Fence plants that weld mesh panels need the end of their line cleared without people. Today two workers lift each panel off the outfeed table and carry it to a pile. The panels are wide, springy and sharp-ended. The plants want a gantry stacker: an overhead machine that takes one panel at a time from the table and lays it flat on a pile on the floor.

The line runs through the machine, and a forklift must reach the pile from either side. The hall is indoors, 5 to 40 °C, with wire dust and scale, and works two shifts. The floor is concrete. The line supplies the guard fence, control cabinet, safety relay and compressed air.

A panel must stay held through an emergency stop and a loss of power, and the raised load must not sink. People must be able to secure the load before working on the machine. Plant fitters change the setting for another mesh by hand.

The maker is a machine builder with welding, machining, sheet-metal and paint shops, and the usual suppliers of castings, forgings, mouldings, extrusions, gears, heat treatment, plating and catalogue components.

| Target or limit | Value |
|---|---|
| Panel | up to 2.5 m along the transfer by 3 m across; wire up to 6 mm; openings from 50 mm |
| Payload | 70 kg |
| Pick point to pile, middle to middle | 2.8 m |
| Panel height on the table | 0.8 m |
| Pile | from bearers 0.1 m high up to 1.4 m; pass 0.2 m above it |
| Cycle | 40 s at most |
| Pile edges | within 10 mm |
| Outfeed table to pass through | 3.4 m wide |
| Floor area | 6.5 m along the transfer by 5.3 m |
| Clear height | 6.4 m |
| Mass | 1300 kg at most |
| Supply | 220 V three-phase, 2.5 kW; air at 5 to 6 bar |
| Output | 60 machines a year |

# The design

**What the transfer asks**

The panel has to move 2.8 m sideways and between 0.1 and 1.6 m in height. I allow 3.1 m and 1.8 m between end stops. The bad moment is an emergency stop with the load low: everything that hangs then tries to swing on, with a lever of more than 3 m. I design for a controlled stop at 5 m/s².

**Three columns, so the forklift gets in**

A gantry on four columns puts two legs beside the pile, where the forklift turns. It also needs about 7.9 m more tube, some 250 kg, which breaks the mass limit. I use a portal over the line and one beam from its top to a lone column beyond the pile. The pile stays open to the forklift at its front and back. The portal's feet leave 3.9 m between them for the 3.4 m table.

Columns and beams are 180 x 180 x 6 square tube. The hanging load sits 248 mm behind the beam's centre, so the beam must resist twist as well as bending. An H beam of similar bending stiffness has less than a hundredth of the tube's torsional stiffness. With 3.3 kN at mid-span the tube sags FL³/48EI = 3300 x 5330³ / (48 x 210 000 x 20.4 million) = 2.4 mm. A 10 mm wall would add about 400 kg over the 19.4 m of tube and miss the mass limit.

**A mast that slides past the beam**

A telescopic lift would need less headroom, but the hall gives 6.4 m and a one-piece mast tops out at 5.76 m. It has fewer joints to wear and sway. The mast is 100 x 100 x 4 tube, with its rails and rack moving with it and its drive on the carriage.

At the bottom of the stroke the mast's foot hangs 3.05 m under the lower guide blocks. A 5 m/s² stop puts about 2.6 kNm into it: 2.6 million / 45 300 mm³ = 57 MPa, and S235 yields at 235. Strength is easy; sway is not. Bending of the mast alone moves the foot about 18 mm in that stop and about 7 mm at a working 2 m/s², so the control must let it settle before laying a panel.

The beam hides most of the carriage plate. I set the lift blocks 275 mm apart, so that their screws come just under and just over the beam, where a key reaches them. The price is a side load of 2.6 kNm / 0.275 m = 9.5 kN on each pair, and a sudden stop may double it. Screw friction won't hold that. Blocks therefore sit between walls of lanes milled 3 mm deep in the 20 mm carriage plate, and rails stand against milled shoulders.

Stock tube may bow 0.15 %, nearly 6 mm over a 3820 mm rail. I weld bright-bar pads on and mill seats and shoulders afterwards. The pads are about a metre long at most, so each is one set-up on a mid-sized mill.

**Two racks, two servos**

A 32 mm ball screw 3.5 m long whips at about 350 rev/min; with a 20 mm lead that is only 0.12 m/s. A belt would do for travel, but a broken belt would drop the mast. Both axes get module 2 racks and 30-tooth pinions, which share tooling.

For everything that travels, panel included, I allow 335 kg. The 1.0 kW servo and 10:1 reducer give 3.18 x 10 x 0.9 / 0.03 = 950 N steady and 2.7 kN peak, at 0.94 m/s. Working acceleration takes 670 N, the emergency stop 1.7 kN.

The mast weighs about 155 kg with its gripper, and 225 kg with a panel: 2.2 kN. The 1.5 kW servo and 20:1 reducer give 4.8 x 20 x 0.9 / 0.03 = 2.9 kN steady and 8.1 kN peak, at 0.47 m/s. The motor's spring-applied brake holds 10 x 20 / 0.03 = 6.7 kN at the rack, three times the load. I set the lift pinion's teeth over the middle of the 32 mm reducer shaft, because this pinion carries the mast all the time.

Each reducer stands on a slotted plate. A jack screw draws the pinion into mesh and holds it against the teeth's thrust.

Travel ends on hydraulic absorbers with 100 mm stroke, rated 500 J for about 150 J at the motor's full speed. Lift ends on polyurethane buffers.

**Holding something full of holes**

Suction finds no surface on mesh. An electromagnet drops the panel when power fails, and a permanent magnet also pulls at the panel below. Hooks under the wires hold by shape. I use eight, on four aluminium bars, with each seat straight under its pivot so that the weight doesn't open it.

A 40 mm air cylinder works each hook 60 mm below the pivot; the seat is at 190 mm. If four hooks carry the whole panel sideways at 10 m/s², each needs 70 x 10 / 4 x 190 / 60 = 554 N. The cylinder pulls 572 N at 5 bar. That is twice the planned stop, which leaves room for sway. A double-solenoid valve stays where it was when power fails.

For 50 mm mesh a screw limits the swing to about 7 degrees. The seat then moves 23 mm, and the hook's end passes the wires with about 9 mm on the tighter side.

**Making and fitting it**

At 60 a year I avoid patterns and dies. Tube and profile are sawn, plates are laser-cut, and tapped holes in welded plates are drilled after welding. Pinions are hobbed from 16MnCr5 and case-hardened to run on hardened racks. Hooks are S355 plate. Rails, blocks, racks, reducers, servos, cylinders and cable chains are bought.

Seven lines run through a chain on the beam, five for the drives and the carriage. The gripper's signal cable and air hose go on through a second chain to the mast. Both chains bend at 75 mm radius.

The frame is stood, levelled and anchored first. The carriage plate goes on the travel blocks, then the mast comes in from behind on a lifting eye, with its blocks already on its rails. The bridge closes the box round it and carries the lift drive. For service, an M16 bolt in the bridge screws forward into one of six holes in the mast's back.

**Check against the brief**

- Panel size: met. Fitters slide the hooks along the bars by hand. Where the carriage meets the left absorber, the widest panel clears the lone column by 130 mm but its foot plate by only 10 mm. The absorber's stroke would carry a low panel into the foot's gussets, so the control must lift it above them before it travels there.
- Mesh: open. On 50 mm openings the hooks' 9 mm must cover the panel's placing on the table; the buyer has to say how close that is.
- Payload: met on both drives and on the hooks.
- Transfer: met, 2.9 m between the limit switches; the spare 0.1 m lets the pile stand further in.
- Table and pile heights: met. Between their limit switches the hook seats run from 79 to 1839 mm above the floor. The hook points go at least 21 mm under the wires, so the table needs gaps there, still to be agreed with the buyer.
- Cycle: about 28 s by calculation, with the panel carried at 0.7 m/s and 8 s for creeping in and out of the mesh; to be tested. The wait for the sway has to fit in the 12 s left. Half the motors' full speeds would take about 41 s.
- Pile edges: to be tested, because of the sway. The hook tips reach 18 mm under the wires, so the hooks open with the panel 20 mm above the pile, and that drop needs testing too.
- Table passage: met, with 108 mm at the nearer foot when the table is centred under the mast.
- Floor area: met, 5.82 x 4.74 m. Height: met, 5.76 m.
- Mass: about 1.15 t, added up from the pieces; met.
- Supply: met as a continuous load, since the axes mostly take turns on motors of 1.0 and 1.5 kW. Short peaks go above 2.5 kW: the drives' power must be capped, or the buyer asked to allow them. Air: met, as the hooks' pull is reckoned at 5 bar.
- Panel and load held on a stop or power loss: met by calculation for the planned stop. Coasting into an absorber at full speed, with sway, could reach the hooks' limit, so the travel drive must be limited to 0.7 m/s, 2220 rev/min at its motor, while the hooks are closed (the model still has 0.94 m/s): over the 100 mm stroke that averages 0.7² / 0.2 = 2.5 m/s², not 4.4. A power cut at that speed with a 70 kg panel hanging low, the brake and the stop circuit are to be proved on each machine.
- Load secured before work: missed. The lock bolt holds the mast, but a fitter has to screw it in beside a mast that only the brake holds. That takes the rail clamps described below.
- Output: no process here is strained by 60 a year.
- Hall: not shown. The bought pieces' ratings for 5 to 40 °C and the life of guides, racks and reducers over two shifts have to be worked out.

These weak spots stay open. The only brake acts through the reducer and pinion, and nothing counterweights the mast. If that train breaks, the top stop keeps the mast from dropping out, but its buffer isn't made for a free fall. That is why the lock bolt comes before any work and the fence stays closed. But the bolt is 3.8 m up, beside the hanging mast, so before release the carriage also needs spring-applied clamps on the lift rails that hold the 2.2 kN without the drive, load-tested with the lift brake open; their size, their room between the guide blocks and what releases them have to be worked out. The model doesn't have these clamps. The guide blocks have wipers and the reducers have seals, but nothing covers the rails and racks against the dust; covers have to be designed. Travel has no brake: when power fails, the carriage coasts to an absorber. If a panel shifts on its hooks in the power-cut test, the travel motor needs a brake that slows the carriage more gently than the absorber does. A hook that snags a wire can bend a bar, so the lift creeps there and trips at 400 N off the mast's weight. With hooks slid far out, that margin gets thin, so a lower trip must be worked out for them.

design.py (build123d, millimetres) builds the pieces and their assembly, and ends with product, the parts list, where each made piece names the folder of its shop programs. Its other words: bodies: what moves as one, the first standing still; joins: how the copies of a body hold; joints: a tree, each at 0 in the pose drawn; stops: copies that meet at the end of a range; loops: pins that close a linkage; couples: gears, screws, belts and cables; cables: drawn only; order: each copy with the way it comes from, and how far; show: about six seconds of the product at work; stands: false if it is held, hung or bolted down; mounted: what a wall, door or bench holds; along: threaded on before the wire is fixed; part_of: the larger machine; carries: the load of its use; yearly: how many are made in a year; spec: the ratings, loads, sizes and flows of such a product; drives: what moves each axis; tools: tool points with their payload; tolerances: datums, sizes and fits that matter, by piece. Part 1 of 4:

FILE: design.py
import math
from functools import cache

from build123d import *


# Gantry stacker for welded mesh panels. x runs along the main beam from the lone column, y across it, z up.

# ---------------------------------------------------------------- frame
TUBE, TUBE_R = 180, 12  # columns and beams
TUBE_WALL = 6
FOOT, FOOT_T = 420, 20
ANCHOR_OUT, ANCHOR_SIDE = 170, 100  # anchors and levelling screws, each side of a gusset
ANCHOR_M, LEVEL_M = 20, 16
VENT_D = 40  # vents the tube that a plate closes
GUSSET_L, GUSSET_H, GUSSET_T, GUSSET_TOP = 150, 160, 10, 25
COLUMN_L = 3000
HEAD, HEAD_L, HEAD_FRONT = 200, 300, -205  # head block: its section, its length and its front end
HEAD_HOLE, HEAD_HOLE_IN = 70, 60  # hand holes in its side
CAP_T, CAP_IN, DRAIN_D = 5, 3, 8  # end caps stand in from the tube's faces, to leave a land for the weld
POST_L = 180
WEDGE_L, WEDGE_H, WEDGE_T, WEDGE_TIP = 140, 160, 8, 15
WEB_L, WEB_T = 170, 5
JOINT, JOINT_T, JOINT_BOLTS, JOINT_M = 320, 12, 250, 16
RIB_L, RIB_H, RIB_T, RIB_TIP, RIB_PITCH = 65, 110, 8, 10, 150
POST_RIBS = (-5, 55)
PORTAL_X, PORTAL_Y, CROSS_L = 5400, 390, 4500
LEG_L = 3180
LEG_CAP_T, LEG_BOLTS, ACCESS_D = 20, 90, 25  # screwed from inside the open cross beam
BEAM_L = 5570
SADDLE_X = (JOINT - TUBE) / 2
HEAD_Z = FOOT_T + COLUMN_L + HEAD / 2
POST_Z = HEAD_Z + HEAD / 2
SEAT_Z = POST_Z + POST_L  # top of the saddle post and of the cross beam
BEAM_Z = SEAT_Z + 2 * JOINT_T + TUBE / 2
BEAM_TOP, BEAM_BACK = BEAM_Z + TUBE / 2, TUBE / 2
BEAM_X = CAP_T - TUBE / 2
LEG_Y = (CROSS_L - TUBE) / 2
STOP_BUTTON_Z, STOP_BUTTON_FIX = 1300, (20, 27)  # on the back of the lone column
COLUMN_CLIPS = (250, 750)
EARTH_M, COLUMN_EARTH, POST_EARTH, BEAM_EARTH = 6, (-45, 400), (25, POST_Z + 60), (SADDLE_X, BEAM_Z + 20)  # x and z on the backs of the tubes

# ---------------------------------------------------------------- guides and racks
RAIL_PITCH = 60
RAIL_25 = dict(wide=23, high=22, waist=16.6, hole=7, head=11, sink=9, top=40, gap=5.5, block=48, long=84, steel=58, holes=(35, 35), m=6, deep=8)  # ISO 12090 size 25
RAIL_20 = dict(wide=20, high=17.5, waist=14.6, hole=6, head=9.5, sink=8.5, top=30, gap=4.6, block=44, long=77.5, steel=50.5, holes=(36, 32), m=5, deep=6)  # ISO 12090 size 20
# The rail and rack pads are bright bar, welded on. Their seats and datum shoulders are then milled together, so they need no shims.
PAD_L, PAD_PITCH = 940, 16 * RAIL_PITCH  # in lengths that the mill reaches in one set-up, as the weldment is moved on through it
PAD_T, SHOULDER = 12, 3  # a rail's seat above the tube; the bar is thicker by a shoulder's height
MODULE, PRESSURE_ANGLE, BACKLASH = 2, 20, 0.1
TOOTH = math.pi * MODULE
RACK, RACKS, RACK_TEETH, SHORT_RACK_TEETH = 24, 3, 160, 80  # module 2 rack, 24 square: three whole lengths and a half on each axis
# Each length is set to the last with a mating rack gauge and screwed down; only then is its pad drilled through the rack's pin holes
RACK_HOLE_TEETH, RACK_DOWEL_TEETH, RACK_HOLE_UP, RACK_SINK = 20, 5, 8, 7
RACK_L = RACK_TEETH * TOOTH
RACK_PAD, RACK_LEDGE = 20, 4  # width of a rack's pad, and of the ledge behind the rack's back
SPRING_PIN_D = 6  # ISO 8752: its drilled hole; the pin is up to 6.7 across when free, and is drawn as it sits
SPRING_PIN_L = 30  # length
SPRING_PIN_WALL = 1.2  # wall thickness
SPRING_PIN_CHAMFER = 1.3  # length of the tapered ends
SPRING_PIN_SLOT = 0.72  # slot width, fitted
DOWEL_D, DOWEL_IN = SPRING_PIN_D, SPRING_PIN_L / 2
LUG_T, SENSING = 20, 2  # lugs of the end stops; gap between a switch and its flag

# ---------------------------------------------------------------- travel axis, behind the main beam
MAST_X = 4120
# Panels lie with their length across the beam. The widest, 2500, is still 30 clear of the lone column when the left absorber is pushed home.
TRAVEL = (-2650, 450)
TRACK_X, TRAVEL_RAIL_L, TRAVEL_PAD_W, TRAVEL_GAUGE = 3000, 3820, 30, 126
MASTER_PAD_W, MASTER_PLAY = 45, 1  # the upper rail's pad reaches the beam's top and carries the rack's pad; play of the rail in its groove
TRAVEL_RACK_X, TRAVEL_RACK_PAD = 4900, (50, 10)  # right end of the racks; depth of their pad, and of its ledge
TRAVEL_BLOCKS = 300
LUG_W, LUG_L = 70, 95
# A hydraulic absorber stops the loaded carriage from full speed (150 J) at 5.5 m/s2, without power; the hooks keep the panel to 10 m/s2.
ABSORBER_M, ABSORBER_L, ABSORBER_STROKE, ABSORBER_NOSE, ABSORBER_ROD = 36, 220, 100, 20, 12  # its nose stands before the lug
ABSORBER_HEAD, ABSORBER_NUT, ABSORBER_PITCH, ABSORBER_HOLE = (30, 20), (46, 15), 1.5, 37
ABSORBER_OUT = ABSORBER_NOSE + ABSORBER_STROKE + ABSORBER_HEAD[1]
TRAVEL_FLAG_L, TRAVEL_FLAG = 200, (30, 12)  # trips 100 before the absorber and covers its stroke; a stop from full speed at 5 m/s2 takes 88
# On both axes the rails stand against shoulders on their inner sides, and the blocks between the outer walls of their lanes: these take the side loads of an emergency stop.
LANE, LANE_PLAY = 3, 0.1  # milled seats of the blocks, and the play between their outer walls
PLATE_T, PLATE_LEFT, PLATE_RIGHT, PLATE_LOW, PLATE_HIGH = 20, -200, 255, 3370, 3720  # carriage plate: from the mast, and above the floor
PLATE_Y = BEAM_BACK + PAD_T + RAIL_25["top"] - LANE  # its front face
PLATE_BACK = PLATE_Y + PLATE_T
CLAMP_HOLES = [(-110, 3510), (235, 3400), (-110, 3700), (235, 3530)]  # hold the plate on the mill
TRAVEL_PINION_X, TRAVEL_FELT_X = 180, 80
TRAVEL_SWITCHES = [(125, BEAM_Z + 24), (160, BEAM_Z), (195, BEAM_Z - 24)]  # left limit, home, right limit

# ---------------------------------------------------------------- drives
PINION_TEETH, PINION_FACE, EDGE = 30, 26, 1
PINION_R = MODULE * PINION_TEETH / 2
# Planetary reducers: the face, the output shaft from its shoulder, the DIN 6885 key, the end screw, and inside the output bearings and the room of the gears.
REDUCER_90 = dict(size=90, spigot=68, spigot_l=10, pcd=80, m=6, thread=12, shoulder=10, shaft=22, shaft_l=36, key=(6, 6, 28), key_seat=3.5, keyway=13.8, end_m=8, end_thread=19,
                  journal=35, bearing=(62, 14), bearings=(-2, 20), room=(74, 36))  # ball bearings 6007
REDUCER_120 = dict(size=120, spigot=90, spigot_l=17, pcd=108, m=8, thread=16, shoulder=20, shaft=32, shaft_l=50, key=(10, 8, 40), key_seat=5, keyway=19.3, end_m=12, end_thread=28,
                   journal=45, bearing=(75, 20), bearings=(-12, 28), room=(100, 50))  # taper roller bearings 32009
# Pinions: length, start of the teeth from the outer end, hub and end cap. The lift's teeth, which carry the mast, stand over the middle of its shaft.
TRAVEL_PINION, LIFT_PINION = dict(long=51, teeth=0, hub=44, cap=32), dict(long=55, teeth=14, hub=50, cap=40)
END_CAP_T, END_CAP_GAP = 5, 0.5
# Slotted reducer plates, and the window under each that passes the pinion and the reducer's screws.
TRAVEL_SEAT, LIFT_SEAT = dict(long=140, wide=120, slots=(110, 84), window=96), dict(long=180, wide=140, slots=(152, 84), window=126)
SEAT_T, SLOT_PLAY = 12, 4
# The jack screw is threaded into the plate's edge: it draws the pinion into mesh and holds it against the teeth's thrust. A nut locks it to its block.
JACK_L, JACK_W, JACK_T, JACK_SCREWS, JACK_GAP, JACK_M, JACK_THREAD = 44, 20, 15, 28, 10, 6, 15
FELT_TEETH, FELT_W, FELT_OUT, FELT_BORE = 17, 20, 8, 12
FELT_R = MODULE * FELT_TEETH / 2
TRAVEL_DRIVE = dict(reducer=REDUCER_90, pinion=TRAVEL_PINION, seat=TRAVEL_SEAT,
                    ratio=10, gears=75, adapter=50, frame=100, spigot=95, pcd=115, shaft=45, stack=125, brake=0, cap=30, torque=3.18)  # 1.0 kW servo, 100 flange
LIFT_DRIVE = dict(reducer=REDUCER_120, pinion=LIFT_PINION, seat=LIFT_SEAT,
                  ratio=20, gears=120, adapter=60, frame=130, spigot=110, pcd=145, shaft=55, stack=140, brake=45, cap=35, torque=4.8)  # 1.5 kW servo, 130 flange
MOTOR_FLANGE, MOTOR_RPM, GEAR_EFFICIENCY = 12, 3000, 0.9
SHAFT_D, KEY, KEY_L, KEYWAY = 22, 6, 28, 13.8  # both motors' shafts, with a DIN 6885 key
SOCKET_D, SOCKET_H, PLUG_AXIS, PLUG_TAIL, PLUG_GLAND = 23, 12, 30, 30, 12  # M23 connectors
TRAVEL_PINION_END, LIFT_PINION_END = (SEAT_T - drive["reducer"]["shoulder"] - drive["pinion"]["long"] for drive in (TRAVEL_DRIVE, LIFT_DRIVE))  # from the reducer plate's underside
RACK_Y = PLATE_BACK + TRAVEL_PINION_END + TRAVEL_PINION["teeth"] + EDGE  # seat of the travel racks
PINION_Z = BEAM_TOP + RACK_LEDGE + RACK - MODULE + PINION_R  # both drives stand at this height

# ---------------------------------------------------------------- lift axis
LIFT = (-960, 840)  # with the top buffer squeezed right down, the hooks are still 11 above the floor
MAST, MAST_R, MAST_L = 100, 8, 3570
MAST_WALL = 4
MAST_Y = PLATE_BACK - LANE + RAIL_20["top"] + PAD_T + MAST / 2
LIFT_RAIL_L, LIFT_PAD_W, LIFT_GAUGE, LIFT_TRACK_DOWN = 2860, 25, 60, 15
LIFT_BLOCKS = (3400, 3675)  # their screws lie under and over the beam, where a key reaches them with the mast in place
LIFT_RACK_PAD = (20, SHOULDER)  # depth of the pad, and of its ledge
LIFT_RACK_OUT = MAST / 2 + RACK_LEDGE  # from the mast's axis to the racks' back
LIFT_PINION_X = -(LIFT_RACK_OUT + RACK - MODULE + PINION_R)
LIFT_FELT_Z = 3580
CHEEK_T, CHEEK_H, CHEEK_L, CHEEK_SCREWS, CHEEK_X = 15, 140, 163, 104, (-187.5, 99.5)
CHEEK_Z = PLATE_HIGH - CHEEK_H / 2
BRIDGE_T, BRIDGE_LOW, BRIDGE_HIGH, BRIDGE_EDGE, HORN_W = 15, 3560, 3750, 12, 70  # the horn takes the top buffer
BRIDGE_Y = PLATE_BACK + CHEEK_L
BRIDGE_BACK = BRIDGE_Y + BRIDGE_T
LIFT_RACK_Y = BRIDGE_BACK + LIFT_PINION_END + LIFT_PINION["teeth"] + EDGE
LIFT_SWITCHES = [(-14, 3614), (10, 3590), (34, 3614)]  # low limit, home, high limit
# The flags stand so high that the mast's wall is 18 from the switches, over four times their range.
LIFT_FLAG_L, LIFT_FLAG = 50, (12, 16)  # trips 20 before the buffer and covers its stroke; a stop from full speed at 8 m/s2 takes 14
FLANGE, FLANGE_T, FLANGE_HOLES = 130, 20, 112  # tool flange: four M12 on a 112 square
FLANGE_DOWELS = [(30, 30), (-30, -30)]  # the first places the gripper and the second clocks it
FLANGE_DOWEL_D, FLANGE_DOWEL_L, FLANGE_DOWEL_C, FLANGE_DOWEL_OUT = 8, 24, 1.6, 9  # ISO 8734 m6, and its lead
FLANGE_DOWEL_PRESS, FLANGE_DOWEL_SLIP = FLANGE_DOWEL_D - 0.03, FLANGE_DOWEL_D + 0.03  # reamed tight in the flange and free in the gripper plate
CLOCK_SLOT_W, CLOCK_SLOT_PLAY = FLANGE_DOWEL_D + 0.05, 1  # the second dowel's slot in the gripper plate points at the first
CLOCK_SLOT_ANGLE = math.degrees(math.atan2(FLANGE_DOWELS[0][1], FLANGE_DOWELS[0][0]))
MAST_CAP_T, TOP_STOP_W, TOP_STOP_SCREWS = 10, 90, 50
EYE_M, EYE_ROOM = 12, 14  # a lifting eye is screwed into the top stop while the mast is fitted
BUFFER_D, BUFFER_H, BUFFER_M, BUFFER_STUD, BUFFER_STROKE = 50, 50, 10, 20, 30
BUFFER_OUT, MAST_LUG_W, MAST_LUG_L = 45, 70, 70  # behind the mast
STRIKER_T = 10  # a plate on each end of the bridge meets the buffer's whole face
# Before any work on the lift drive, a bolt in the bridge is screwed into one of the mast's holes.
LOCK_M, LOCK_L, LOCK_Z, LOCK_HOLE, LOCK_HOLES = 16, 70, 3800, 18, range(3200, 4800, 300)

# ---------------------------------------------------------------- gripper
PAYLOAD_KG = 70  # the densest panel, 2.5 x 3 m of 6 mm wire
BAR, BAR_L, BARS, BAR_PITCH, BAR_Z = 30, 1950, 4, 600, 1185  # 30 x 30 profile, slot 8
SPINE_W, SPINE_H, SPINE_L, SPINE_X = 40, 80, 2200, 125  # 40 x 80 profile, slot 8
SLOT, CORE_D = 8.2, 6.8
SLOT_30 = dict(lip=2.1, wide=16.5, side=5, floor=8.5, deep=9, void=3.5, nut=(16, 4.2, 1.8, 1.6))
SLOT_40 = dict(lip=4.5, wide=20, side=7.5, floor=9, deep=13, void=6, nut=(19, 5, 2.5, 2.2))
SPINE_CAP_T, SPINE_CAP_PEG, SPINE_CAP_PRESS = 4, 12, 0.04
TIE_L, TIE_THREAD = 2 * SPINE_X - SPINE_W, 24
ANGLE, ANGLE_T, ANGLE_W, ANGLE_HOLE = 30, 5, 40, 20
MOUNT_L, MOUNT_T, MOUNT_SCREWS = 440, 10, (-200, -85, 85, 200)
MOUNT_W = 2 * SPINE_X + SPINE_W
SPINE_Z = BAR_Z + BAR / 2 + SPINE_H / 2
MOUNT_Z = SPINE_Z + SPINE_H / 2
MOUNT_TOP = MOUNT_Z + MOUNT_T
MAST_Z = MOUNT_TOP + FLANGE_T
MAST_TOP = MAST_Z + MAST_L
TOP_STOP_Z = MAST_TOP + MAST_CAP_T
BRIDGE_HORN = TOP_STOP_Z - BUFFER_H + LIFT[0] - STRIKER_T
VALVE_AT, VALVE_FIX, VALVE_BODY, VALVE_OUTLETS = (0, -160), (11, -13), (67, 35, 22), 22.5
MANIFOLD_AT, MANIFOLD, MANIFOLD_ROWS, MANIFOLD_PITCH, MANIFOLD_EARS = (-92, 30), (30, 140, 40), (12, 29), 15, 156
GRIP_BOX_AT = (92, 20)
# The panel sensor stands behind a hook, 110 above the wire that lies in it.
SENSOR_BAR, SENSOR_ANGLE, SENSOR_ANGLE_W, SENSOR_ANGLE_HOLE, SENSOR_HOLE, SENSOR_DOWN = 2, 40, 30, 25, 12.5, 50  # its bar, its angle, and its face under the bar's axis
HOOK_X = 560  # the brackets slide along the bars to suit the mesh
HOOK_T, HOOK_W, HOOK_BOSS, HOOK_DROP, HOOK_SHANK, HOOK_TAPER = 6, 20, 24, 190, 10, (110, 150)  # the seat's depth under the pivot; it tapers between these depths
HOOK_THROAT, HOOK_TOE, HOOK_SEAT, HOOK_LIP = 5, 11, 3, 20  # the seat takes 6 mm wire; its lip rises at so many degrees
HOOK_POINT, HOOK_HEEL = 18, 2  # under the seat, heel and toe slope to a point that finds its way between the wires
# At 5 bar a cylinder opens with 630 N. With the rated panel on four hooks alone and dry wire (friction 0.45), the lip asks 530 N.
PIVOT_UP, LEVER, HOOK_OUT = 24, 60, 38  # pivot above the bar's axis; cylinder under the pivot and out from the bar
BRACKET_T, BRACKET_FACE, BRACKET_SCREWS, BRACKET_BACK, BRACKET_FLANGE, ROD_WINDOW = 5, 43, (-22, 18), -34, 60, 24
GUIDE_FROM, GUIDE_TO, GUIDE_SLOT, GUIDE_FINGER = -72, 26, 7, 14  # the bracket's slotted shelf takes side loads on the hook
HOOK_STOP_X, HOOK_STOP_M = -64, 6  # a screw in that slot limits the swing: at -29 it is 7 degrees, for a 50 mm mesh
PIN_D, PIN_FIT, GROOVE_D, GROOVE_W, PIN_END = 8, 0.04, 7.6, 0.9, 1.6  # groove for a DIN 471 circlip
BUSH_D, BUSH_PRESS, BUSH_FLANGE, BUSH_FLANGE_T = 12, 0.04, 16, 2  # ISO 2795 bush 8 x 12 x 8
PIVOT_D, PIVOT_STUD, PIVOT_THREAD, TOMMY_D, PIVOT_HOLE = 14, 16, 13.5, 4, 8.4
PIVOT_BODY = HOOK_OUT - HOOK_T / 2 - BUSH_FLANGE_T - BRACKET_T
PIVOT_JOURNAL = BUSH_FLANGE_T + HOOK_T + 0.5
CLEVIS, CLEVIS_L, PIN_HEAD_D, PIN_HEAD_T = 16, 32, 12, 2.5  # DIN 71752 G 8 x 16
PIN_GRIP = CLEVIS + 0.2
CYLINDER, CYLINDER_L, CYLINDER_BORE, STROKE = 54.5, 70, 40, 25  # ISO 21287
CYLINDER_FIX, CYLINDER_M, CYLINDER_THREAD, CYLINDER_PORT, PORT_DEEP = 38, 6, 12, 8.2, 7.5
ROD_D, ROD_FLATS, ROD_OUT, ROD_M, ROD_THREAD, ROD_STUD_L, ROD_STUD_OUT = 12, 10, 7, 8, 14, 25, 14
# Each reed switch is slid along its own groove until it is on only in the last 1.5 of the stroke. The second one is moved with the hook's stop screw.
REEDS, REED_L, REED_W, GROOVE_DEEP = [(-6, -50), (6, -20)], 22, 5.2, 4.5  # closed and open: across and along the cylinder
FITTING_H = 19

# ---------------------------------------------------------------- cable chains and wiring
LINK, LINK_H, LINK_SIDE, LINK_PIN, LINK_BASE = 46, 35, 8, 12, 18.5  # pitch, height, side plates, pins, from the pins to an end link's base
TRAVEL_CHAIN = dict(inner=77, screws=61, m=5, before=41, links=53, fixed=41, x=2690, y=-32)  # links before the bend, in all, and in the fixed part
LIFT_CHAIN = dict(inner=38, screws=66, m=4, before=12, links=35, fixed=34, z=3750)
LINK_BEND, LOOP_LINKS, LINK_BASE_T = 36, 5, 3  # each pin turns so far, and so many links make the bend
LOOP_H = LINK / math.sin(math.radians(LINK_BEND / 2))
TRAYS, TRAY_T, TRAY_L, TRAY_X, TRAY_FRONT, TRAY_BACK, TRAY_LIP, TRAY_SCREW_Y, TRAY_SCREW_PITCH = 2, 2, 1150, 2650, -85, 45, 16, 26, 450
CHAIN_LOW = BEAM_TOP + TRAY_T + LINK_BASE
CHAIN_HIGH = CHAIN_LOW + LOOP_H
TRAVEL_END_X = TRAVEL_CHAIN["x"] + LINK * (2 * TRAVEL_CHAIN["before"] + LOOP_LINKS - TRAVEL_CHAIN["links"] + 0.5) - MAST_X  # middle of the moving end link
LIFT_CHAIN_X = MAST / 2 + LINK_BASE + LOOP_H
LIFT_END_Z = LIFT_CHAIN["z"] + LINK * (2 * LIFT_CHAIN["before"] + LOOP_LINKS - LIFT_CHAIN["links"] + 0.5)
ARM_T, ARM_LEFT, ARM_W, ARM_LOW, ARM_REACH, ARM_SCREWS = 5, 135, 80, 3698, 226, [(148, 3709), (212, 3709)]  # chain bracket
WING_LOW, WING_HIGH, WING_REACH = 3735, 3783, 155
CHAIN_GUIDE_T, CHAIN_GUIDE_L, CHAIN_GUIDE_W, CHAIN_GUIDE_SCREWS, FLARE_L, FLARE = 2, 200, 110, 94, 25, 30  # leads the lift chain past the right cheek and the cables
BUNDLE_D, BUNDLE_Y, BEAM_CLIPS = 28, 34, (30, 600, 1170, 1740, 2310)
DROP_D, MAST_CLIPS = 18, (1500, 2100, 2650)
CLIP_T, CLIP_REACH, CLIP_M, CLIP_THREAD = 1.4, 8, 4, 8  # P-clips: band, from the bore to the screw, and the small clips' screw
BOX, BOX_FIX, BOX_PORTS, CARRIAGE_BOX_AT = (40, 130, 18), 112, (18, 16), (68, 3635)  # sensor distributor
SENSOR_D, SENSOR_L, SENSOR_PLUG_H = 12, 56, 26
BASE_PLUG_AT = (-1200, 1050)  # beside the control cabinet

UP, DOWN, RIGHT, LEFT, BACK, FRONT = (0, 0, 1), (0, 0, -1), (1, 0, 0), (-1, 0, 0), (0, 1, 0), (0, -1, 0)
LOW, HIGH = (Align.CENTER, Align.CENTER, Align.MIN), (Align.CENTER, Align.CENTER, Align.MAX)
CLEARANCE = {4: 4.5, 5: 5.5, 6: 6.6, 8: 9, 12: 13.5, 16: 17.5, 20: 22}  # ISO 273
COARSE = {4: 0.7, 5: 0.8, 6: 1, 8: 1.25, 10: 1.5, 12: 1.75, 16: 2, 20: 2.5}
TAP_DRILL = {4: 3.3, 5: 4.2, 6: 5, 8: 6.8, 10: 8.5, 12: 10.2, 16: 14}


# ================================================================ patterns
def place(at, z=UP, x=None):
    return Plane(origin=at, x_dir=x, z_dir=z).location


def row(count, pitch, middle=0):
    return [middle + (k - (count - 1) / 2) * pitch for k in range(count)]


def square(wide, high=None, at=(0, 0)):
    return [(at[0] + x, at[1] + y) for x in row(2, wide) for y in row(2, high or wide)]


def on_circle(d):
    return square(d / math.sqrt(2))


def quarter_turns(x, y):
    return [(x, y), (-y, x), (-x, -y), (y, -x)]


def rail_holes(length):
    return row(int(length // RAIL_PITCH) + 1, RAIL_PITCH)


def rail_pads(length):
    return row(math.ceil(length / PAD_PITCH), PAD_PITCH)


def rack_holes(teeth):
    return [(k + RACK_HOLE_TEETH / 2) * TOOTH for k in range(0, teeth, RACK_HOLE_TEETH)]


def rack_dowels(teeth):
    return [RACK_DOWEL_TEETH * TOOTH, (teeth - RACK_DOWEL_TEETH) * TOOTH]


def link_screws(chain):
    return row(2, chain["screws"])


def jack_y(seat):
    """The jack block's place, on the rack's side of the reducer plate."""
    return -seat["wide"] / 2 - JACK_GAP - JACK_W / 2


ANCHORS, LEVELLERS = quarter_turns(ANCHOR_SIDE, -ANCHOR_OUT), quarter_turns(-ANCHOR_SIDE, -ANCHOR_OUT)
HEAD_HOLES = (HEAD_HOLE_IN, HEAD_L - HEAD_HOLE_IN)
CROSS_HOLES = [p for y in (-LEG_Y, LEG_Y) for p in square(LEG_BOLTS, at=(0, CROSS_L / 2 + y))]
STOP_BUTTON_HOLES = [(s * STOP_BUTTON_FIX[0], STOP_BUTTON_Z - s * STOP_BUTTON_FIX[1]) for s in (-1, 1)]
DROP_SCREW = DROP_D / 2 + CLIP_REACH
COLUMN_TAPS = {4: STOP_BUTTON_HOLES + [(DROP_SCREW, z) for z in COLUMN_CLIPS], EARTH_M: [COLUMN_EARTH]}
POST_EARTH_HOLE = [(POST_EARTH[0], TUBE / 2, POST_EARTH[1] - POST_Z)]
BEAM_EARTH_HOLE = [(TUBE / 2, BEAM_EARTH[1] - BEAM_Z, BEAM_EARTH[0] - BEAM_X)]
TRAY_HOLES = [(x, TRAY_SCREW_Y) for x in row(3, TRAY_SCREW_PITCH, TRAY_X + TRAY_L / 2)]
TRAY_SCREWS = [(x + k * TRAY_L, y) for k in range(TRAYS) for x, y in TRAY_HOLES]
CHAIN_SCREWS = [(TRAVEL_CHAIN["x"] + LINK / 2, TRAVEL_CHAIN["y"] + y) for y in link_screws(TRAVEL_CHAIN)]
BEAM_HOLES = [(y, TUBE / 2, x - BEAM_X) for x, y in TRAY_SCREWS + CHAIN_SCREWS + [(x, BUNDLE_Y + BUNDLE_D / 2 + CLIP_REACH) for x in BEAM_CLIPS]]
MAST_HOLES = [(MAST / 2, y, LIFT_END_Z - MAST_Z) for y in link_screws(LIFT_CHAIN)] + [(MAST / 2, DROP_SCREW, z - MAST_Z) for z in MAST_CLIPS]
MAST_LOCK_HOLES = [(0, MAST / 2, z - MAST_Z) for z in LOCK_HOLES]
RACK_ROW = [(k * RACK_L, RACK_TEETH) for k in range(RACKS)] + [(RACKS * RACK_L, SHORT_RACK_TEETH)]
RACK_SCREWS, RACK_DOWELS = ([(start + x, 0) for start, teeth in RACK_ROW for x in holes(teeth)] for holes in (rack_holes, rack_dowels))
RACK_THREAD, CHEEK_THREAD = 17, 20
RACK_PAD_Y = RACK_PAD / 2 - RACK_LEDGE - RACK_HOLE_UP  # middle of a rack's pad, from its screws
MASTER_PAD_Y = MASTER_PAD_W / 2 - (TUBE - TRAVEL_GAUGE) / 2  # middle of the master pad, under its rail
CHEEK_GUIDE_HOLES = [(y, 0) for y in row(2, CHAIN_GUIDE_SCREWS, MAST_Y - PLATE_BACK - CHEEK_L / 2)]

# Carriage plate and bridge: x from the mast's axis, y above the floor.
TRAVEL_BLOCK_AT = square(TRAVEL_BLOCKS, TRAVEL_GAUGE, (0, BEAM_Z))
LIFT_BLOCK_AT = [(x, z) for x in row(2, LIFT_GAUGE) for z in LIFT_BLOCKS]
TRAVEL_BLOCK_HOLES = [p for at in TRAVEL_BLOCK_AT for p in square(*RAIL_25["holes"], at)]
LIFT_BLOCK_HOLES = [p for at in LIFT_BLOCK_AT for p in square(*RAIL_20["holes"][::-1], at)]
TRAVEL_SINK, LIFT_SINK, CHEEK_SINK = (11, 8), (10, 6), (15, 10)  # counterbores
TRAVEL_LANE_W, LIFT_LANE_W = RAIL_25["block"] + 1, LIFT_GAUGE + RAIL_20["block"] + LANE_PLAY
TRAVEL_WALLS = TRAVEL_GAUGE + RAIL_25["block"] + LANE_PLAY  # between the outer walls of the two travel lanes
TRAVEL_LANES = row(2, TRAVEL_WALLS - TRAVEL_LANE_W)
CHEEK_HOLES = [(x, z) for x in CHEEK_X for z in row(2, CHEEK_SCREWS, CHEEK_Z)]
CHEEK_DOWELS = [(x, CHEEK_Z) for x in CHEEK_X]
TRAVEL_FELT_AT, LIFT_FELT_AT = (TRAVEL_FELT_X, PINION_Z - PINION_R + FELT_R), (LIFT_PINION_X + PINION_R - FELT_R, LIFT_FELT_Z)
PLATE_TAPS = {8: square(*TRAVEL_SEAT["slots"], (TRAVEL_PINION_X, PINION_Z)) + [TRAVEL_FELT_AT],
              6: [(x, PINION_Z + jack_y(TRAVEL_SEAT)) for x in row(2, JACK_SCREWS, TRAVEL_PINION_X)], 5: ARM_SCREWS}
BRIDGE_TAPS = {8: square(*LIFT_SEAT["slots"][::-1], (LIFT_PINION_X, PINION_Z)) + [LIFT_FELT_AT],
               6: [(LIFT_PINION_X - jack_y(LIFT_SEAT), z) for z in row(2, JACK_SCREWS, PINION_Z)],
               4: [(CARRIAGE_BOX_AT[0], z) for z in row(2, BOX_FIX, CARRIAGE_BOX_AT[1])], LOCK_M: [(0, LOCK_Z)]}
BRIDGE_CLIP_HOLES = [(x, BRIDGE_HIGH - PINION_Z, BRIDGE_T / 2) for x in CHEEK_X]
MOUNT_HOLES = [(x, y) for x in (-SPINE_X, SPINE_X) for y in MOUNT_SCREWS]
VALVE_HOLES = [(VALVE_AT[0] + s * VALVE_FIX[0], VALVE_AT[1] + VALVE_FIX[1]) for s in (-1, 1)]
MANIFOLD_HOLES = [(MANIFOLD_AT[0], y) for y in row(2, MANIFOLD_EARS, MANIFOLD_AT[1])]
GRIP_BOX_HOLES = [(GRIP_BOX_AT[0], y) for y in row(2, BOX_FIX, GRIP_BOX_AT[1])]
TIE_HOLES = [(y, z) for y in row(2, SPINE_W) for z in (SPINE_W / 2, SPINE_L - SPINE_W / 2)]
CYLINDER_Y = PIVOT_UP - LEVER


def local(points, origin):
    return [(x - origin[0], y - origin[1]) for x, y in points]


PLATE_ORIGIN, BRIDGE_ORIGIN, ARM_ORIGIN = (0, BEAM_Z), (0, PINION_Z), (ARM_LEFT, ARM_LOW)


# ================================================================ features that many pieces share
def bores(points, d, depth, way=DOWN):
    with Locations(*[place(p, way) for p in points]):
        Cylinder(d / 2, depth, align=LOW, mode=Mode.SUBTRACT)


def blind_taps(points, m, depth, way):
    bores(points, m, depth, way)
    bores(points, TAP_DRILL[m], depth + 3 * COARSE[m], way)


def circles(points, d):
    with Locations(*points):
        Circle(d / 2, mode=Mode.SUBTRACT)


def outline(*points):
    """A polygon, whichever way round its corners are given."""
    area = sum(a[0] * b[1] - b[0] * a[1] for a, b in zip(points, points[1:] + points[:1]))
    Polygon(*(points if area > 0 else points[::-1]), align=None)


def turned(*profile):
    """A solid of revolution about z, from (radius, z) corners."""
    with BuildPart() as part:
        with BuildSketch(Plane.XZ):
            outline(*profile)
        revolve(axis=Axis.Z)
    return part.part


def ring(inner, outer, low, high):
    return turned((inner / 2, low), (outer / 2, low), (outer / 2, high), (inner / 2, high))


def square_tube(side, wall, radius, length):
    with BuildPart() as tube:
        with BuildSketch():
            RectangleRounded(side, side, radius)
            RectangleRounded(side - 2 * wall, side - 2 * wall, radius - wall, mode=Mode.SUBTRACT)
        extrude(amount=length)
    return tube.part


def bent_flange(start, out, up, width, reach, t):
    """A right-angle bend of radius t that leaves a sheet's far face at start, and its leg up to reach."""
    with BuildPart() as flange:
        with BuildSketch(Plane(origin=start, x_dir=out, z_dir=Vector(out).cross(Vector(up)))):
            with BuildLine():
                RadiusArc((0, 0), (2 * t, 2 * t), -2 * t)
                Polyline((2 * t, 2 * t), (2 * t, reach), (t, reach), (t, 2 * t))
                RadiusArc((t, 2 * t), (0, t), t)
                Line((0, t), (0, 0))
            make_face()
        extrude(amount=width / 2, both=True)
    return flange.part


def gusset(long, high, t, top, toe, heel):
    with BuildPart() as plate:
        with BuildSketch():
            outline((heel, 0), (long, 0), (long, toe), (top, high), (0, high), (0, heel))
        extrude(amount=t)
    return plate.part


def end_cap(side):
    with BuildPart() as cap:
        with BuildSketch():
            RectangleRounded(side - 2 * CAP_IN, side - 2 * CAP_IN, TUBE_R - CAP_IN)
            circles([(0, 2 * DRAIN_D + TUBE_WALL - side / 2)], DRAIN_D)  # drain and vent
        extrude(amount=CAP_T)
    return cap.part


def spur_gear(teeth, backlash):
    """Involute teeth with rounded roots; one tooth is centred on +x."""
    pitch = MODULE * teeth / 2
    angle = math.radians(PRESSURE_ANGLE)
    base, tip, root = pitch * math.cos(angle), pitch + MODULE, pitch - 1.25 * MODULE
    start = max(base, root + 0.45 * MODULE)
    involute = lambda r: math.tan(math.acos(base / r)) - math.acos(base / r)
    half = lambda r: (TOOTH / 2 - backlash) / (2 * pitch) + involute(pitch) - involute(r)
    polar = lambda r, a: (r * math.cos(a), r * math.sin(a))
    radii = [start + (tip - start) * k / 4 for k in range(5)]
    with BuildSketch() as gear:
        with BuildLine():
            for k in range(teeth):
                a, step = 2 * math.pi * k / teeth, 2 * math.pi / teeth
                Spline(*[polar(r, a - half(r)) for r in radii])
                ThreePointArc(polar(tip, a - half(tip)), polar(tip, a), polar(tip, a + half(tip)))
                Spline(*[polar(r, a + half(r)) for r in radii[::-1]])
                ThreePointArc(polar(start, a + half(start)), polar(root, a + step / 2), polar(start, a + step - half(start)))
        make_face()
    return gear.sketch


def profile_section(wide, high, slot):
    """Outline, voids and core centres of a slotted aluminium profile."""
    cores, face, edge = row(round(high / wide), wide), wide / 2, 1.5
    half = [(SLOT / 2, face), (SLOT / 2, face - slot["lip"]), (slot["wide"] / 2, face - slot["lip"]), (slot["wide"] / 2, face - slot["side"]), (slot["floor"] / 2, face - slot["deep"])]
    groove = half + [(-x, y) for x, y in half[::-1]]
    side = [(y, core - x) for core in cores for x, y in groove]
    top = [(face, high / 2 - edge), (face - edge, high / 2)] + [(x, y + cores[-1]) for x, y in groove] + [(edge - face, high / 2), (-face, high / 2 - edge)]
    outer = side + top + [(-x, -y) for x, y in side + top]
    v = slot["void"]
    voids = [[(cx + x, cy + y) for x, y in ((-v / 2, -v / 2), (v / 2, -v / 2), (v / 2, v / 2), (-v / 2, v / 2))] for cx, cy in square(wide - v - 3.5, high - v - 3.5)]
    if len(cores) > 1:
        waist = [(face - 2, -8), (face - 2, 8), (10, 8), (4, 14), (-4, 14), (-10, 8)]
        voids.append(waist + [(-x, -y) for x, y in waist])
    return outer, voids, [(0, y) for y in cores]


def slotted_profile(wide, high, slot, length):
    outer, voids, cores = profile_section(wide, high, slot)
    with BuildPart() as profile:
        with BuildSketch():
            Polygon(*outer, align=None)
            for void in voids:
                Polygon(*void, align=None, mode=Mode.SUBTRACT)
            circles(cores, CORE_D)
        extrude(amount=length)
    return profile.part


# ================================================================ frame
def make_lone_column():
    with BuildPart() as column:
        add(square_tube(TUBE, TUBE_WALL, TUBE_R, COLUMN_L))
        for m, points in COLUMN_TAPS.items():  # stop button, cable clips and earth
            bores([(x, TUBE / 2, z - FOOT_T) for x, z in points], m, TUBE_WALL, FRONT)
    return column.part


@cache
def make_portal_leg():
    return square_tube(TUBE, TUBE_WALL, TUBE_R, LEG_L)


@cache
def make_foot_plate():
    with BuildPart() as foot:
        with BuildSketch():
            RectangleRounded(FOOT, FOOT, 10)
            circles([(0, 0)], VENT_D)
            circles(ANCHORS, CLEARANCE[ANCHOR_M])
            circles(LEVELLERS, LEVEL_M)
        extrude(amount=FOOT_T)
    return foot.part


@cache
def make_gusset():
    return gusset(GUSSET_L, GUSSET_H, GUSSET_T, GUSSET_TOP, 12, 10)


def make_head_block():
    with BuildPart() as block:
        add(square_tube(HEAD, TUBE_WALL, TUBE_R, HEAD_L))
        bores([(HEAD / 2, 0, z) for z in HEAD_HOLES], HEAD_HOLE, TUBE_WALL, LEFT)
    return block.part


@cache
def make_head_cap():
    return end_cap(HEAD)


def make_saddle_post():
    with BuildPart() as post:
        add(square_tube(TUBE, TUBE_WALL, TUBE_R, POST_L))
        bores(POST_EARTH_HOLE, EARTH_M, TUBE_WALL, FRONT)
    return post.part


@cache
def make_saddle_wedge():
    return gusset(WEDGE_L, WEDGE_H, WEDGE_T, WEDGE_TIP, WEDGE_TIP, 10)


WEB_W = TUBE - 2 * TUBE_R - 2 * WEDGE_T


def make_saddle_web():
    with BuildPart() as web:
        with BuildSketch():
            Rectangle(WEB_L, WEB_W)
        extrude(amount=WEB_T)
    return web.part


@cache
def make_joint_plate():
    with BuildPart() as plate:
        with BuildSketch():
            RectangleRounded(JOINT, JOINT, 10)
            circles([(0, 0)], VENT_D)
            circles(square(JOINT_BOLTS), CLEARANCE[JOINT_M])
        extrude(amount=JOINT_T)
    return plate.part


@cache
def make_rib():
    return gusset(RIB_L, RIB_H, RIB_T, RIB_TIP, RIB_TIP, TUBE_R)


@cache
def make_leg_cap():
    with BuildPart() as cap:
        with BuildSketch():
            with Locations((0, GUSSET_L / 2)):
                RectangleRounded(TUBE, TUBE + GUSSET_L, TUBE_R)
            circles(square(LEG_BOLTS), JOINT_M)
        extrude(amount=LEG_CAP_T)
    return cap.part


def make_cross_beam():
    with BuildPart() as beam:
        add(square_tube(TUBE, TUBE_WALL, TUBE_R, CROSS_L))
        bores([(x, -TUBE / 2, z) for x, z in CROSS_HOLES], CLEARANCE[JOINT_M], TUBE_WALL, BACK)
        bores([(x, TUBE / 2, z) for x, z in CROSS_HOLES], ACCESS_D, TUBE_WALL, FRONT)
    return beam.part


def make_main_beam():
    with BuildPart() as beam:
        add(square_tube(TUBE, TUBE_WALL, TUBE_R, BEAM_L))
        bores(BEAM_HOLES, 5, TUBE_WALL, FRONT)  # chain tray, chain end and cable clips
        bores(BEAM_EARTH_HOLE, EARTH_M, TUBE_WALL, LEFT)
    return beam.part


@cache
def make_beam_cap():
    return end_cap(TUBE)


def rail_pad(wide, m, middle, seat):
    """A bar with a rail's seat milled between two values of y; what is left beside it is the rail's shoulder."""
    with BuildPart() as pad:
        with BuildSketch():
            with Locations((0, middle)):
                Rectangle(PAD_L, wide)
            circles([(x, 0) for x in rail_holes(PAD_L)], m)
        extrude(amount=PAD_T + SHOULDER)
        with Locations((0, sum(seat) / 2, PAD_T)):
            Box(PAD_L, seat[1] - seat[0], SHOULDER, align=LOW, mode=Mode.SUBTRACT)
    return pad.part


MASTER_GROOVE = (-RAIL_25["wide"] / 2 - MASTER_PLAY, RAIL_25["wide"] / 2)
TRAVEL_RAIL_SEAT = (-RAIL_25["wide"] / 2, TRAVEL_PAD_W / 2)


@cache
def make_master_rail_pad():
    return rail_pad(MASTER_PAD_W, RAIL_25["m"], MASTER_PAD_Y, MASTER_GROOVE)


@cache
def make_travel_rail_pad():
    """The lower rail's shoulder is on its upper side."""
    return rail_pad(TRAVEL_PAD_W, RAIL_25["m"], 0, TRAVEL_RAIL_SEAT)


def rack_pad_length(teeth):
    return math.floor(teeth * TOOTH)


def rack_pad(teeth, deep, ledge):
    """One length of rack seats on z = 0, with its back on the ledge at -y."""
    with BuildPart() as pad:
        with Locations((0, RACK_PAD_Y, ledge)):
            Box(rack_pad_length(teeth), RACK_PAD, deep, align=(Align.MIN, Align.CENTER, Align.MAX))
        with Locations((0, -RACK_HOLE_UP, 0)):
            Box(rack_pad_length(teeth), RACK_PAD, ledge, align=Align.MIN, mode=Mode.SUBTRACT)
        blind_taps([(x, 0, 0) for x in rack_holes(teeth)], 6, RACK_THREAD, DOWN)
        bores([(x, 0, 0) for x in rack_dowels(teeth)], DOWEL_D, DOWEL_IN + 2)
    return pad.part


@cache
def make_travel_rack_pad():
    return rack_pad(RACK_TEETH, *TRAVEL_RACK_PAD)


def make_short_travel_rack_pad():
    return rack_pad(SHORT_RACK_TEETH, *TRAVEL_RACK_PAD)


def lug(long, wide, out, hole):
    with BuildPart() as plate:
        with BuildSketch() as flat:
            Rectangle(long, wide, align=(Align.MIN, Align.CENTER))
            fillet(flat.vertices().group_by(Axis.X)[-1], 12)
            circles([(out, 0)], hole)
        extrude(amount=LUG_T)
    return plate.part


LUG_OUT = PLATE_Y + PLATE_T / 2 - BEAM_BACK


@cache
def make_stop_lug():
    return lug(LUG_L, LUG_W, LUG_OUT, ABSORBER_HOLE)


@cache
def make_travel_flag():
    with BuildPart() as flag:
        Box(TRAVEL_FLAG_L, TRAVEL_FLAG[1], TRAVEL_FLAG[0], align=LOW)
    return flag.part


TRAY_ORIGIN = (TRAY_X, 0)


@cache
def make_chain_tray():
    with BuildPart() as tray:
        with BuildSketch():
            with Locations((0, TRAY_FRONT + 2 * TRAY_T)):
                Rectangle(TRAY_L, TRAY_BACK - TRAY_FRONT - 4 * TRAY_T, align=(Align.MIN, Align.MIN))
            circles(local(TRAY_HOLES + CHAIN_SCREWS, TRAY_ORIGIN), CLEARANCE[5])
        extrude(amount=TRAY_T)
        add(bent_flange((TRAY_L / 2, TRAY_FRONT + 2 * TRAY_T, 0), FRONT, UP, TRAY_L, TRAY_LIP, TRAY_T))
        add(bent_flange((TRAY_L / 2, TRAY_BACK - 2 * TRAY_T, 0), BACK, UP, TRAY_L, TRAY_LIP, TRAY_T))
    return tray.part


# ================================================================ carriage
def make_carriage_plate():
    """Its back lies on z = 0; the travel blocks sit in lanes on its front, the lift blocks in a lane on its back."""
    on = lambda points, z: [(x, y, z) for x, y in local(points, PLATE_ORIGIN)]
    wide, high = PLATE_RIGHT - PLATE_LEFT, PLATE_HIGH - PLATE_LOW
    with BuildPart() as plate:
        with BuildSketch():
            with Locations((PLATE_LEFT + wide / 2, PLATE_LOW + high / 2 - BEAM_Z)):
                RectangleRounded(wide, high, 3)
            circles([(TRAVEL_PINION_X, PINION_Z - BEAM_Z)], TRAVEL_SEAT["window"])
        extrude(amount=PLATE_T)
        with Locations(*[(0, y, PLATE_T) for y in TRAVEL_LANES]):
            Box(2 * wide, TRAVEL_LANE_W, LANE, align=HIGH, mode=Mode.SUBTRACT)
        Box(LIFT_LANE_W, 2 * high, LANE, align=LOW, mode=Mode.SUBTRACT)
        for points, m, (head, deep), face, way in ((TRAVEL_BLOCK_HOLES, 6, TRAVEL_SINK, 0, UP), (LIFT_BLOCK_HOLES, 5, LIFT_SINK, PLATE_T, DOWN), (CHEEK_HOLES, 8, CHEEK_SINK, PLATE_T, DOWN)):
            bores(on(points, face), CLEARANCE[m], PLATE_T, way)
            bores(on(points, face), head, deep, way)
        for d, points in (*PLATE_TAPS.items(), (DOWEL_D, CHEEK_DOWELS), (SENSOR_D, TRAVEL_SWITCHES), (CLEARANCE[6], CLAMP_HOLES)):
            bores(on(points, PLATE_T), d, PLATE_T)
    return plate.part


@cache
def make_cheek():
    with BuildPart() as cheek:
        Box(CHEEK_L, CHEEK_H, CHEEK_T)
        for x, way in ((-CHEEK_L / 2, RIGHT), (CHEEK_L / 2, LEFT)):
            blind_taps([(x, y, 0) for y in row(2, CHEEK_SCREWS)], 8, CHEEK_THREAD, way)
            bores([(x, 0, 0)], DOWEL_D, DOWEL_IN + 2, way)
        bores([(x, y, CHEEK_T / 2) for x, y in CHEEK_GUIDE_HOLES], 5, CHEEK_T)
    return cheek.part


def make_chain_guide():
    """Lies on the cheek at z = 0; the chain runs along x, and both ends flare away from it."""
    t, angle, end = CHAIN_GUIDE_T, math.radians(FLARE), CHAIN_GUIDE_L / 2
    tip = (end + FLARE_L * math.cos(angle), -FLARE_L * math.sin(angle))
    half = [(end, 0), tip, (tip[0] + t * math.sin(angle), tip[1] + t * math.cos(angle)), (end + t * math.tan(angle / 2), t)]
    with BuildPart() as guide:
        with BuildSketch(Plane.XZ) as section:
            outline(*half, *[(-x, z) for x, z in half[::-1]])
            for z, radius in ((t, 2 * t), (0, t)):
                fillet([v for v in section.vertices() if abs(v.Y - z) < 0.01 and abs(v.X) > end - 0.01], radius)
        extrude(amount=CHAIN_GUIDE_W / 2, both=True)
        bores([(0, y, t) for y in row(2, CHAIN_GUIDE_SCREWS)], CLEARANCE[5], t)
    return guide.part


def make_bridge():
    left, right = CHEEK_X[0] - BRIDGE_EDGE, CHEEK_X[1] + BRIDGE_EDGE
    corners = [(left, BRIDGE_LOW), (right, BRIDGE_LOW), (right, BRIDGE_HIGH), (HORN_W / 2, BRIDGE_HIGH), (HORN_W / 2, BRIDGE_HORN), (-HORN_W / 2, BRIDGE_HORN), (-HORN_W / 2, BRIDGE_HIGH), (left, BRIDGE_HIGH)]
    with BuildPart() as bridge:
        with BuildSketch() as flat:
            outline(*local(corners, BRIDGE_ORIGIN))
            fillet(flat.vertices(), 8)
            for d, points in (*BRIDGE_TAPS.items(), (LIFT_SEAT["window"], [(LIFT_PINION_X, PINION_Z)]), (CLEARANCE[8], CHEEK_HOLES), (DOWEL_D, CHEEK_DOWELS), (SENSOR_D, LIFT_SWITCHES)):
                circles(local(points, BRIDGE_ORIGIN), d)
        extrude(amount=BRIDGE_T)
        blind_taps(BRIDGE_CLIP_HOLES, CLIP_M, CLIP_THREAD, FRONT)
    return bridge.part


@cache
def make_striker():
    with BuildPart() as striker:
        Box(BUFFER_D, BUFFER_D, STRIKER_T, align=LOW)
    return striker.part


def reducer_plate(drive):
    seat, reducer = drive["seat"], drive["reducer"]
    with BuildPart() as plate:
        with BuildSketch():
            RectangleRounded(seat["long"], seat["wide"], 6)
            circles([(0, 0)], reducer["spigot"])
            circles(on_circle(reducer["pcd"]), CLEARANCE[reducer["m"]])
            with Locations(*square(*seat["slots"])):
                SlotCenterToCenter(SLOT_PLAY, CLEARANCE[8], rotation=90, mode=Mode.SUBTRACT)
        extrude(amount=SEAT_T)
        mouth = plate.edges().filter_by(GeomType.CIRCLE).group_by(Axis.Z)[-1].sort_by(SortBy.RADIUS)[-1]
        chamfer(mouth, 0.5)
        blind_taps([(0, -seat["wide"] / 2, SEAT_T / 2)], JACK_M, JACK_THREAD, BACK)
    return plate.part


def make_reducer_plate():
    return reducer_plate(TRAVEL_DRIVE)


def make_lift_reducer_plate():
    return reducer_plate(LIFT_DRIVE)


@cache
def make_jack_block():
    with BuildPart() as block:
        Box(JACK_L, JACK_W, JACK_T, align=LOW)
        bores([(x, 0, JACK_T) for x in row(2, JACK_SCREWS)], CLEARANCE[6], JACK_T)
        bores([(0, -JACK_W / 2, SEAT_T / 2)], CLEARANCE[JACK_M], JACK_W, BACK)
    return block.part


def pinion(drive):
    """Its outer end lies on z = 0; the other end stops on the shoulder of the reducer's shaft."""
    size, reducer = drive["pinion"], drive["reducer"]
    bore, hub, tip, long = reducer["shaft"] / 2, size["hub"] / 2, PINION_R + MODULE, size["long"]
    low, high = size["teeth"], size["teeth"] + PINION_FACE
    outer_hub = [(hub - EDGE, 0), (hub, EDGE), (hub, low)] if low else []
    with BuildPart() as gear:
        add(spur_gear(PINION_TEETH, BACKLASH))
        extrude(amount=long)
        add(turned((bore + EDGE, 0), *outer_hub, (tip + 1, low), (tip + 1, high), (hub, high), (hub, long - EDGE), (hub - EDGE, long),
                   (bore + EDGE, long), (bore, long - EDGE), (bore, EDGE)), mode=Mode.INTERSECT)
        Box(reducer["keyway"], reducer["key"][0], long, align=(Align.MIN, Align.CENTER, Align.MIN), mode=Mode.SUBTRACT)
    return gear.part


def make_pinion():
    return pinion(TRAVEL_DRIVE)


def make_lift_pinion():
    return pinion(LIFT_DRIVE)


def cap_spigot(drive):
    """Diameter and length of the part of an end cap that stands in the pinion's bore."""
    return drive["reducer"]["shaft"] - 0.2, drive["pinion"]["long"] - drive["reducer"]["shaft_l"] - END_CAP_GAP

def pinion_cap(drive):
    (d, deep), hole, rim = cap_spigot(drive), CLEARANCE[drive["reducer"]["end_m"]] / 2, drive["pinion"]["cap"] / 2
    return turned((hole, -END_CAP_T), (rim - 0.5, -END_CAP_T), (rim, 0.5 - END_CAP_T), (rim, 0), (d / 2, 0), (d / 2, deep - EDGE), (d / 2 - EDGE, deep), (hole, deep))


def make_pinion_cap():
    return pinion_cap(TRAVEL_DRIVE)


def make_lift_pinion_cap():
    return pinion_cap(LIFT_DRIVE)


ARM_BEND = CHAIN_HIGH + LINK_BASE - ARM_T - ARM_LOW  # where the bends leave the chain bracket's upright
WING_BEND = LIFT_CHAIN_X + LINK_BASE - ARM_T - ARM_LEFT
ARM_HOLES = [(TRAVEL_END_X - ARM_LEFT, PLATE_Y - TRAVEL_CHAIN["y"] - y) for y in link_screws(TRAVEL_CHAIN)]  # across, and out from the plate
WING_HOLES = [(LIFT_CHAIN["z"] + LINK / 2 - ARM_LOW, MAST_Y + y - PLATE_Y) for y in link_screws(LIFT_CHAIN)]


def make_chain_bracket():
    """An upright on the carriage plate, an arm over the beam for the travel chain and a wing for the lift chain."""
    low, high = WING_LOW - ARM_LOW, WING_HIGH - ARM_LOW
    with BuildPart() as bracket:
        with BuildSketch():
            outline((0, 0), (WING_BEND - ARM_T, 0), (WING_BEND - ARM_T, low), (WING_BEND, low), (WING_BEND, high), (ARM_W, high), (ARM_W, ARM_BEND), (0, ARM_BEND))
            circles(local(ARM_SCREWS, ARM_ORIGIN), CLEARANCE[5])
        extrude(amount=ARM_T)
        add(bent_flange((ARM_W / 2, ARM_BEND, 0), BACK, UP, ARM_W, ARM_REACH, ARM_T))
        add(bent_flange((WING_BEND, (low + high) / 2, ARM_T), RIGHT, DOWN, high - low, WING_REACH + ARM_T, ARM_T))
        bores([(x, ARM_BEND + ARM_T, z) for x, z in ARM_HOLES], TRAVEL_CHAIN["m"], ARM_T, BACK)
        bores([(WING_BEND + ARM_T, y, -z) for y, z in WING_HOLES], LIFT_CHAIN["m"], ARM_T, RIGHT)
    return bracket.part


# ================================================================ mast
def make_mast():
    with BuildPart() as mast:
        add(square_tube(MAST, MAST_WALL, MAST_R, MAST_L))
        bores(MAST_HOLES, CLIP_M, MAST_WALL, LEFT)  # chain end and cable clips
        bores(MAST_LOCK_HOLES, LOCK_HOLE, MAST_WALL, FRONT)
    return mast.part


def make_tool_flange():
    with BuildPart() as flange:
        with BuildSketch():
            RectangleRounded(FLANGE, FLANGE, 3)
            circles([(0, 0)], VENT_D)
            circles(square(FLANGE_HOLES), 12)
            circles(FLANGE_DOWELS, FLANGE_DOWEL_PRESS)
        extrude(amount=FLANGE_T)
    return flange.part


def make_mast_cap():
    with BuildPart() as cap:
        with BuildSketch():
            RectangleRounded(MAST - MAST_WALL, MAST - MAST_WALL, MAST_R - MAST_WALL / 2)
            circles(square(TOP_STOP_SCREWS), 8)
            circles([(0, 0)], EYE_ROOM)
        extrude(amount=MAST_CAP_T)
    return cap.part


def make_top_stop():
    with BuildPart() as stop:
        with BuildSketch():
            with Locations((0, MAST_LUG_L / 2)):
                RectangleRounded(TOP_STOP_W, MAST + MAST_LUG_L, 12)
            circles(square(TOP_STOP_SCREWS), CLEARANCE[8])
            circles([(0, MAST / 2 + BUFFER_OUT)], BUFFER_M)
            circles([(0, 0)], EYE_M)
        extrude(amount=LUG_T)
    return stop.part


def make_mast_lug():
    return lug(MAST_LUG_L, MAST_LUG_W, BUFFER_OUT, BUFFER_M)


LIFT_RAIL_SEAT = (-LIFT_PAD_W / 2, RAIL_20["wide"] / 2)


@cache
def make_lift_rail_pad():
    return rail_pad(LIFT_PAD_W, RAIL_20["m"], 0, LIFT_RAIL_SEAT)


@cache
def make_lift_rack_pad():
    return rack_pad(RACK_TEETH, *LIFT_RACK_PAD)


def make_short_lift_rack_pad():
    return rack_pad(SHORT_RACK_TEETH, *LIFT_RACK_PAD)


@cache
def make_lift_flag():
    with BuildPart() as flag:
        Box(LIFT_FLAG_L, *LIFT_FLAG, align=LOW)
    return flag.part


# ================================================================ gripper
def make_gripper_plate():
    with BuildPart() as plate:
        with BuildSketch():
            RectangleRounded(MOUNT_W, MOUNT_L, 10)
            circles([(0, 0)], VENT_D)
            circles(square(FLANGE_HOLES), CLEARANCE[12])
            circles(MOUNT_HOLES, CLEARANCE[6])
            circles(VALVE_HOLES + MANIFOLD_HOLES + GRIP_BOX_HOLES, 4)
            circles(FLANGE_DOWELS[:1], FLANGE_DOWEL_SLIP)
            with Locations(FLANGE_DOWELS[1]):
                SlotCenterToCenter(CLOCK_SLOT_PLAY, CLOCK_SLOT_W, rotation=CLOCK_SLOT_ANGLE, mode=Mode.SUBTRACT)
        extrude(amount=MOUNT_T)
    return plate.part


@cache
def make_spine():
    with BuildPart() as spine:
        add(slotted_profile(SPINE_W, SPINE_H, SLOT_40, SPINE_L))
        bores([(SPINE_W / 2, y, z) for y, z in TIE_HOLES], CLEARANCE[8], SPINE_W, LEFT)
    return spine.part


@cache
def make_tie():
    with BuildPart() as tie:
        add(slotted_profile(SPINE_W, SPINE_H, SLOT_40, TIE_L))
        for z, way in ((0, UP), (TIE_L, DOWN)):
            bores([(0, y, z) for y in row(2, SPINE_W)], 8, TIE_THREAD, way)
    return tie.part


@cache
def make_bar():
    return slotted_profile(BAR, BAR, SLOT_30, BAR_L)


def drilled_angle(leg, wide, first, second):
    """A piece of angle with its corner at the origin and a hole in each leg, given as (distance from the corner, diameter)."""
    with BuildPart() as angle:
        with BuildSketch():
            outline((0, 0), (leg, 0), (leg, ANGLE_T), (ANGLE_T, ANGLE_T), (ANGLE_T, leg), (0, leg))
        extrude(amount=wide / 2, both=True)
        bores([(first[0], ANGLE_T, 0)], first[1], ANGLE_T, FRONT)
        bores([(ANGLE_T, second[0], 0)], second[1], ANGLE_T, LEFT)
    return angle.part


@cache
def make_bar_angle():
    return drilled_angle(ANGLE, ANGLE_W, (ANGLE_HOLE, CLEARANCE[6]), (BAR / 2, CLEARANCE[6]))


def make_sensor_angle():
    return drilled_angle(SENSOR_ANGLE, SENSOR_ANGLE_W, (SENSOR_ANGLE_HOLE, SENSOR_HOLE), (SENSOR_ANGLE_HOLE, CLEARANCE[6]))


BRACKET_BEND = BRACKET_FACE - 2 * BRACKET_T
BRACKET_LOW, BRACKET_MID = CYLINDER_Y - BRACKET_FLANGE / 2, CYLINDER_Y + BRACKET_FLANGE / 2
BRACKET_REACH = HOOK_OUT + BRACKET_FLANGE / 2
BRACKET_OUTLINE = [(BRACKET_BEND, BRACKET_MID), (BRACKET_BEND - BRACKET_T, BRACKET_MID), (BRACKET_BEND - BRACKET_T, BAR / 2), (HOOK_W / 2, PIVOT_UP + HOOK_BOSS / 2),
                   (-HOOK_W / 2, PIVOT_UP + HOOK_BOSS / 2), (BRACKET_BACK, BAR / 2), (GUIDE_FROM, BRACKET_LOW + 2 * BRACKET_T), (GUIDE_FROM, BRACKET_LOW)]
GUIDE_Y, GUIDE_REACH, GUIDE_END = BRACKET_LOW - BRACKET_T, HOOK_OUT + GUIDE_SLOT / 2 + GUIDE_FINGER, HOOK_W / 2 + 2  # the shelf's top, its width, and the end of its slot
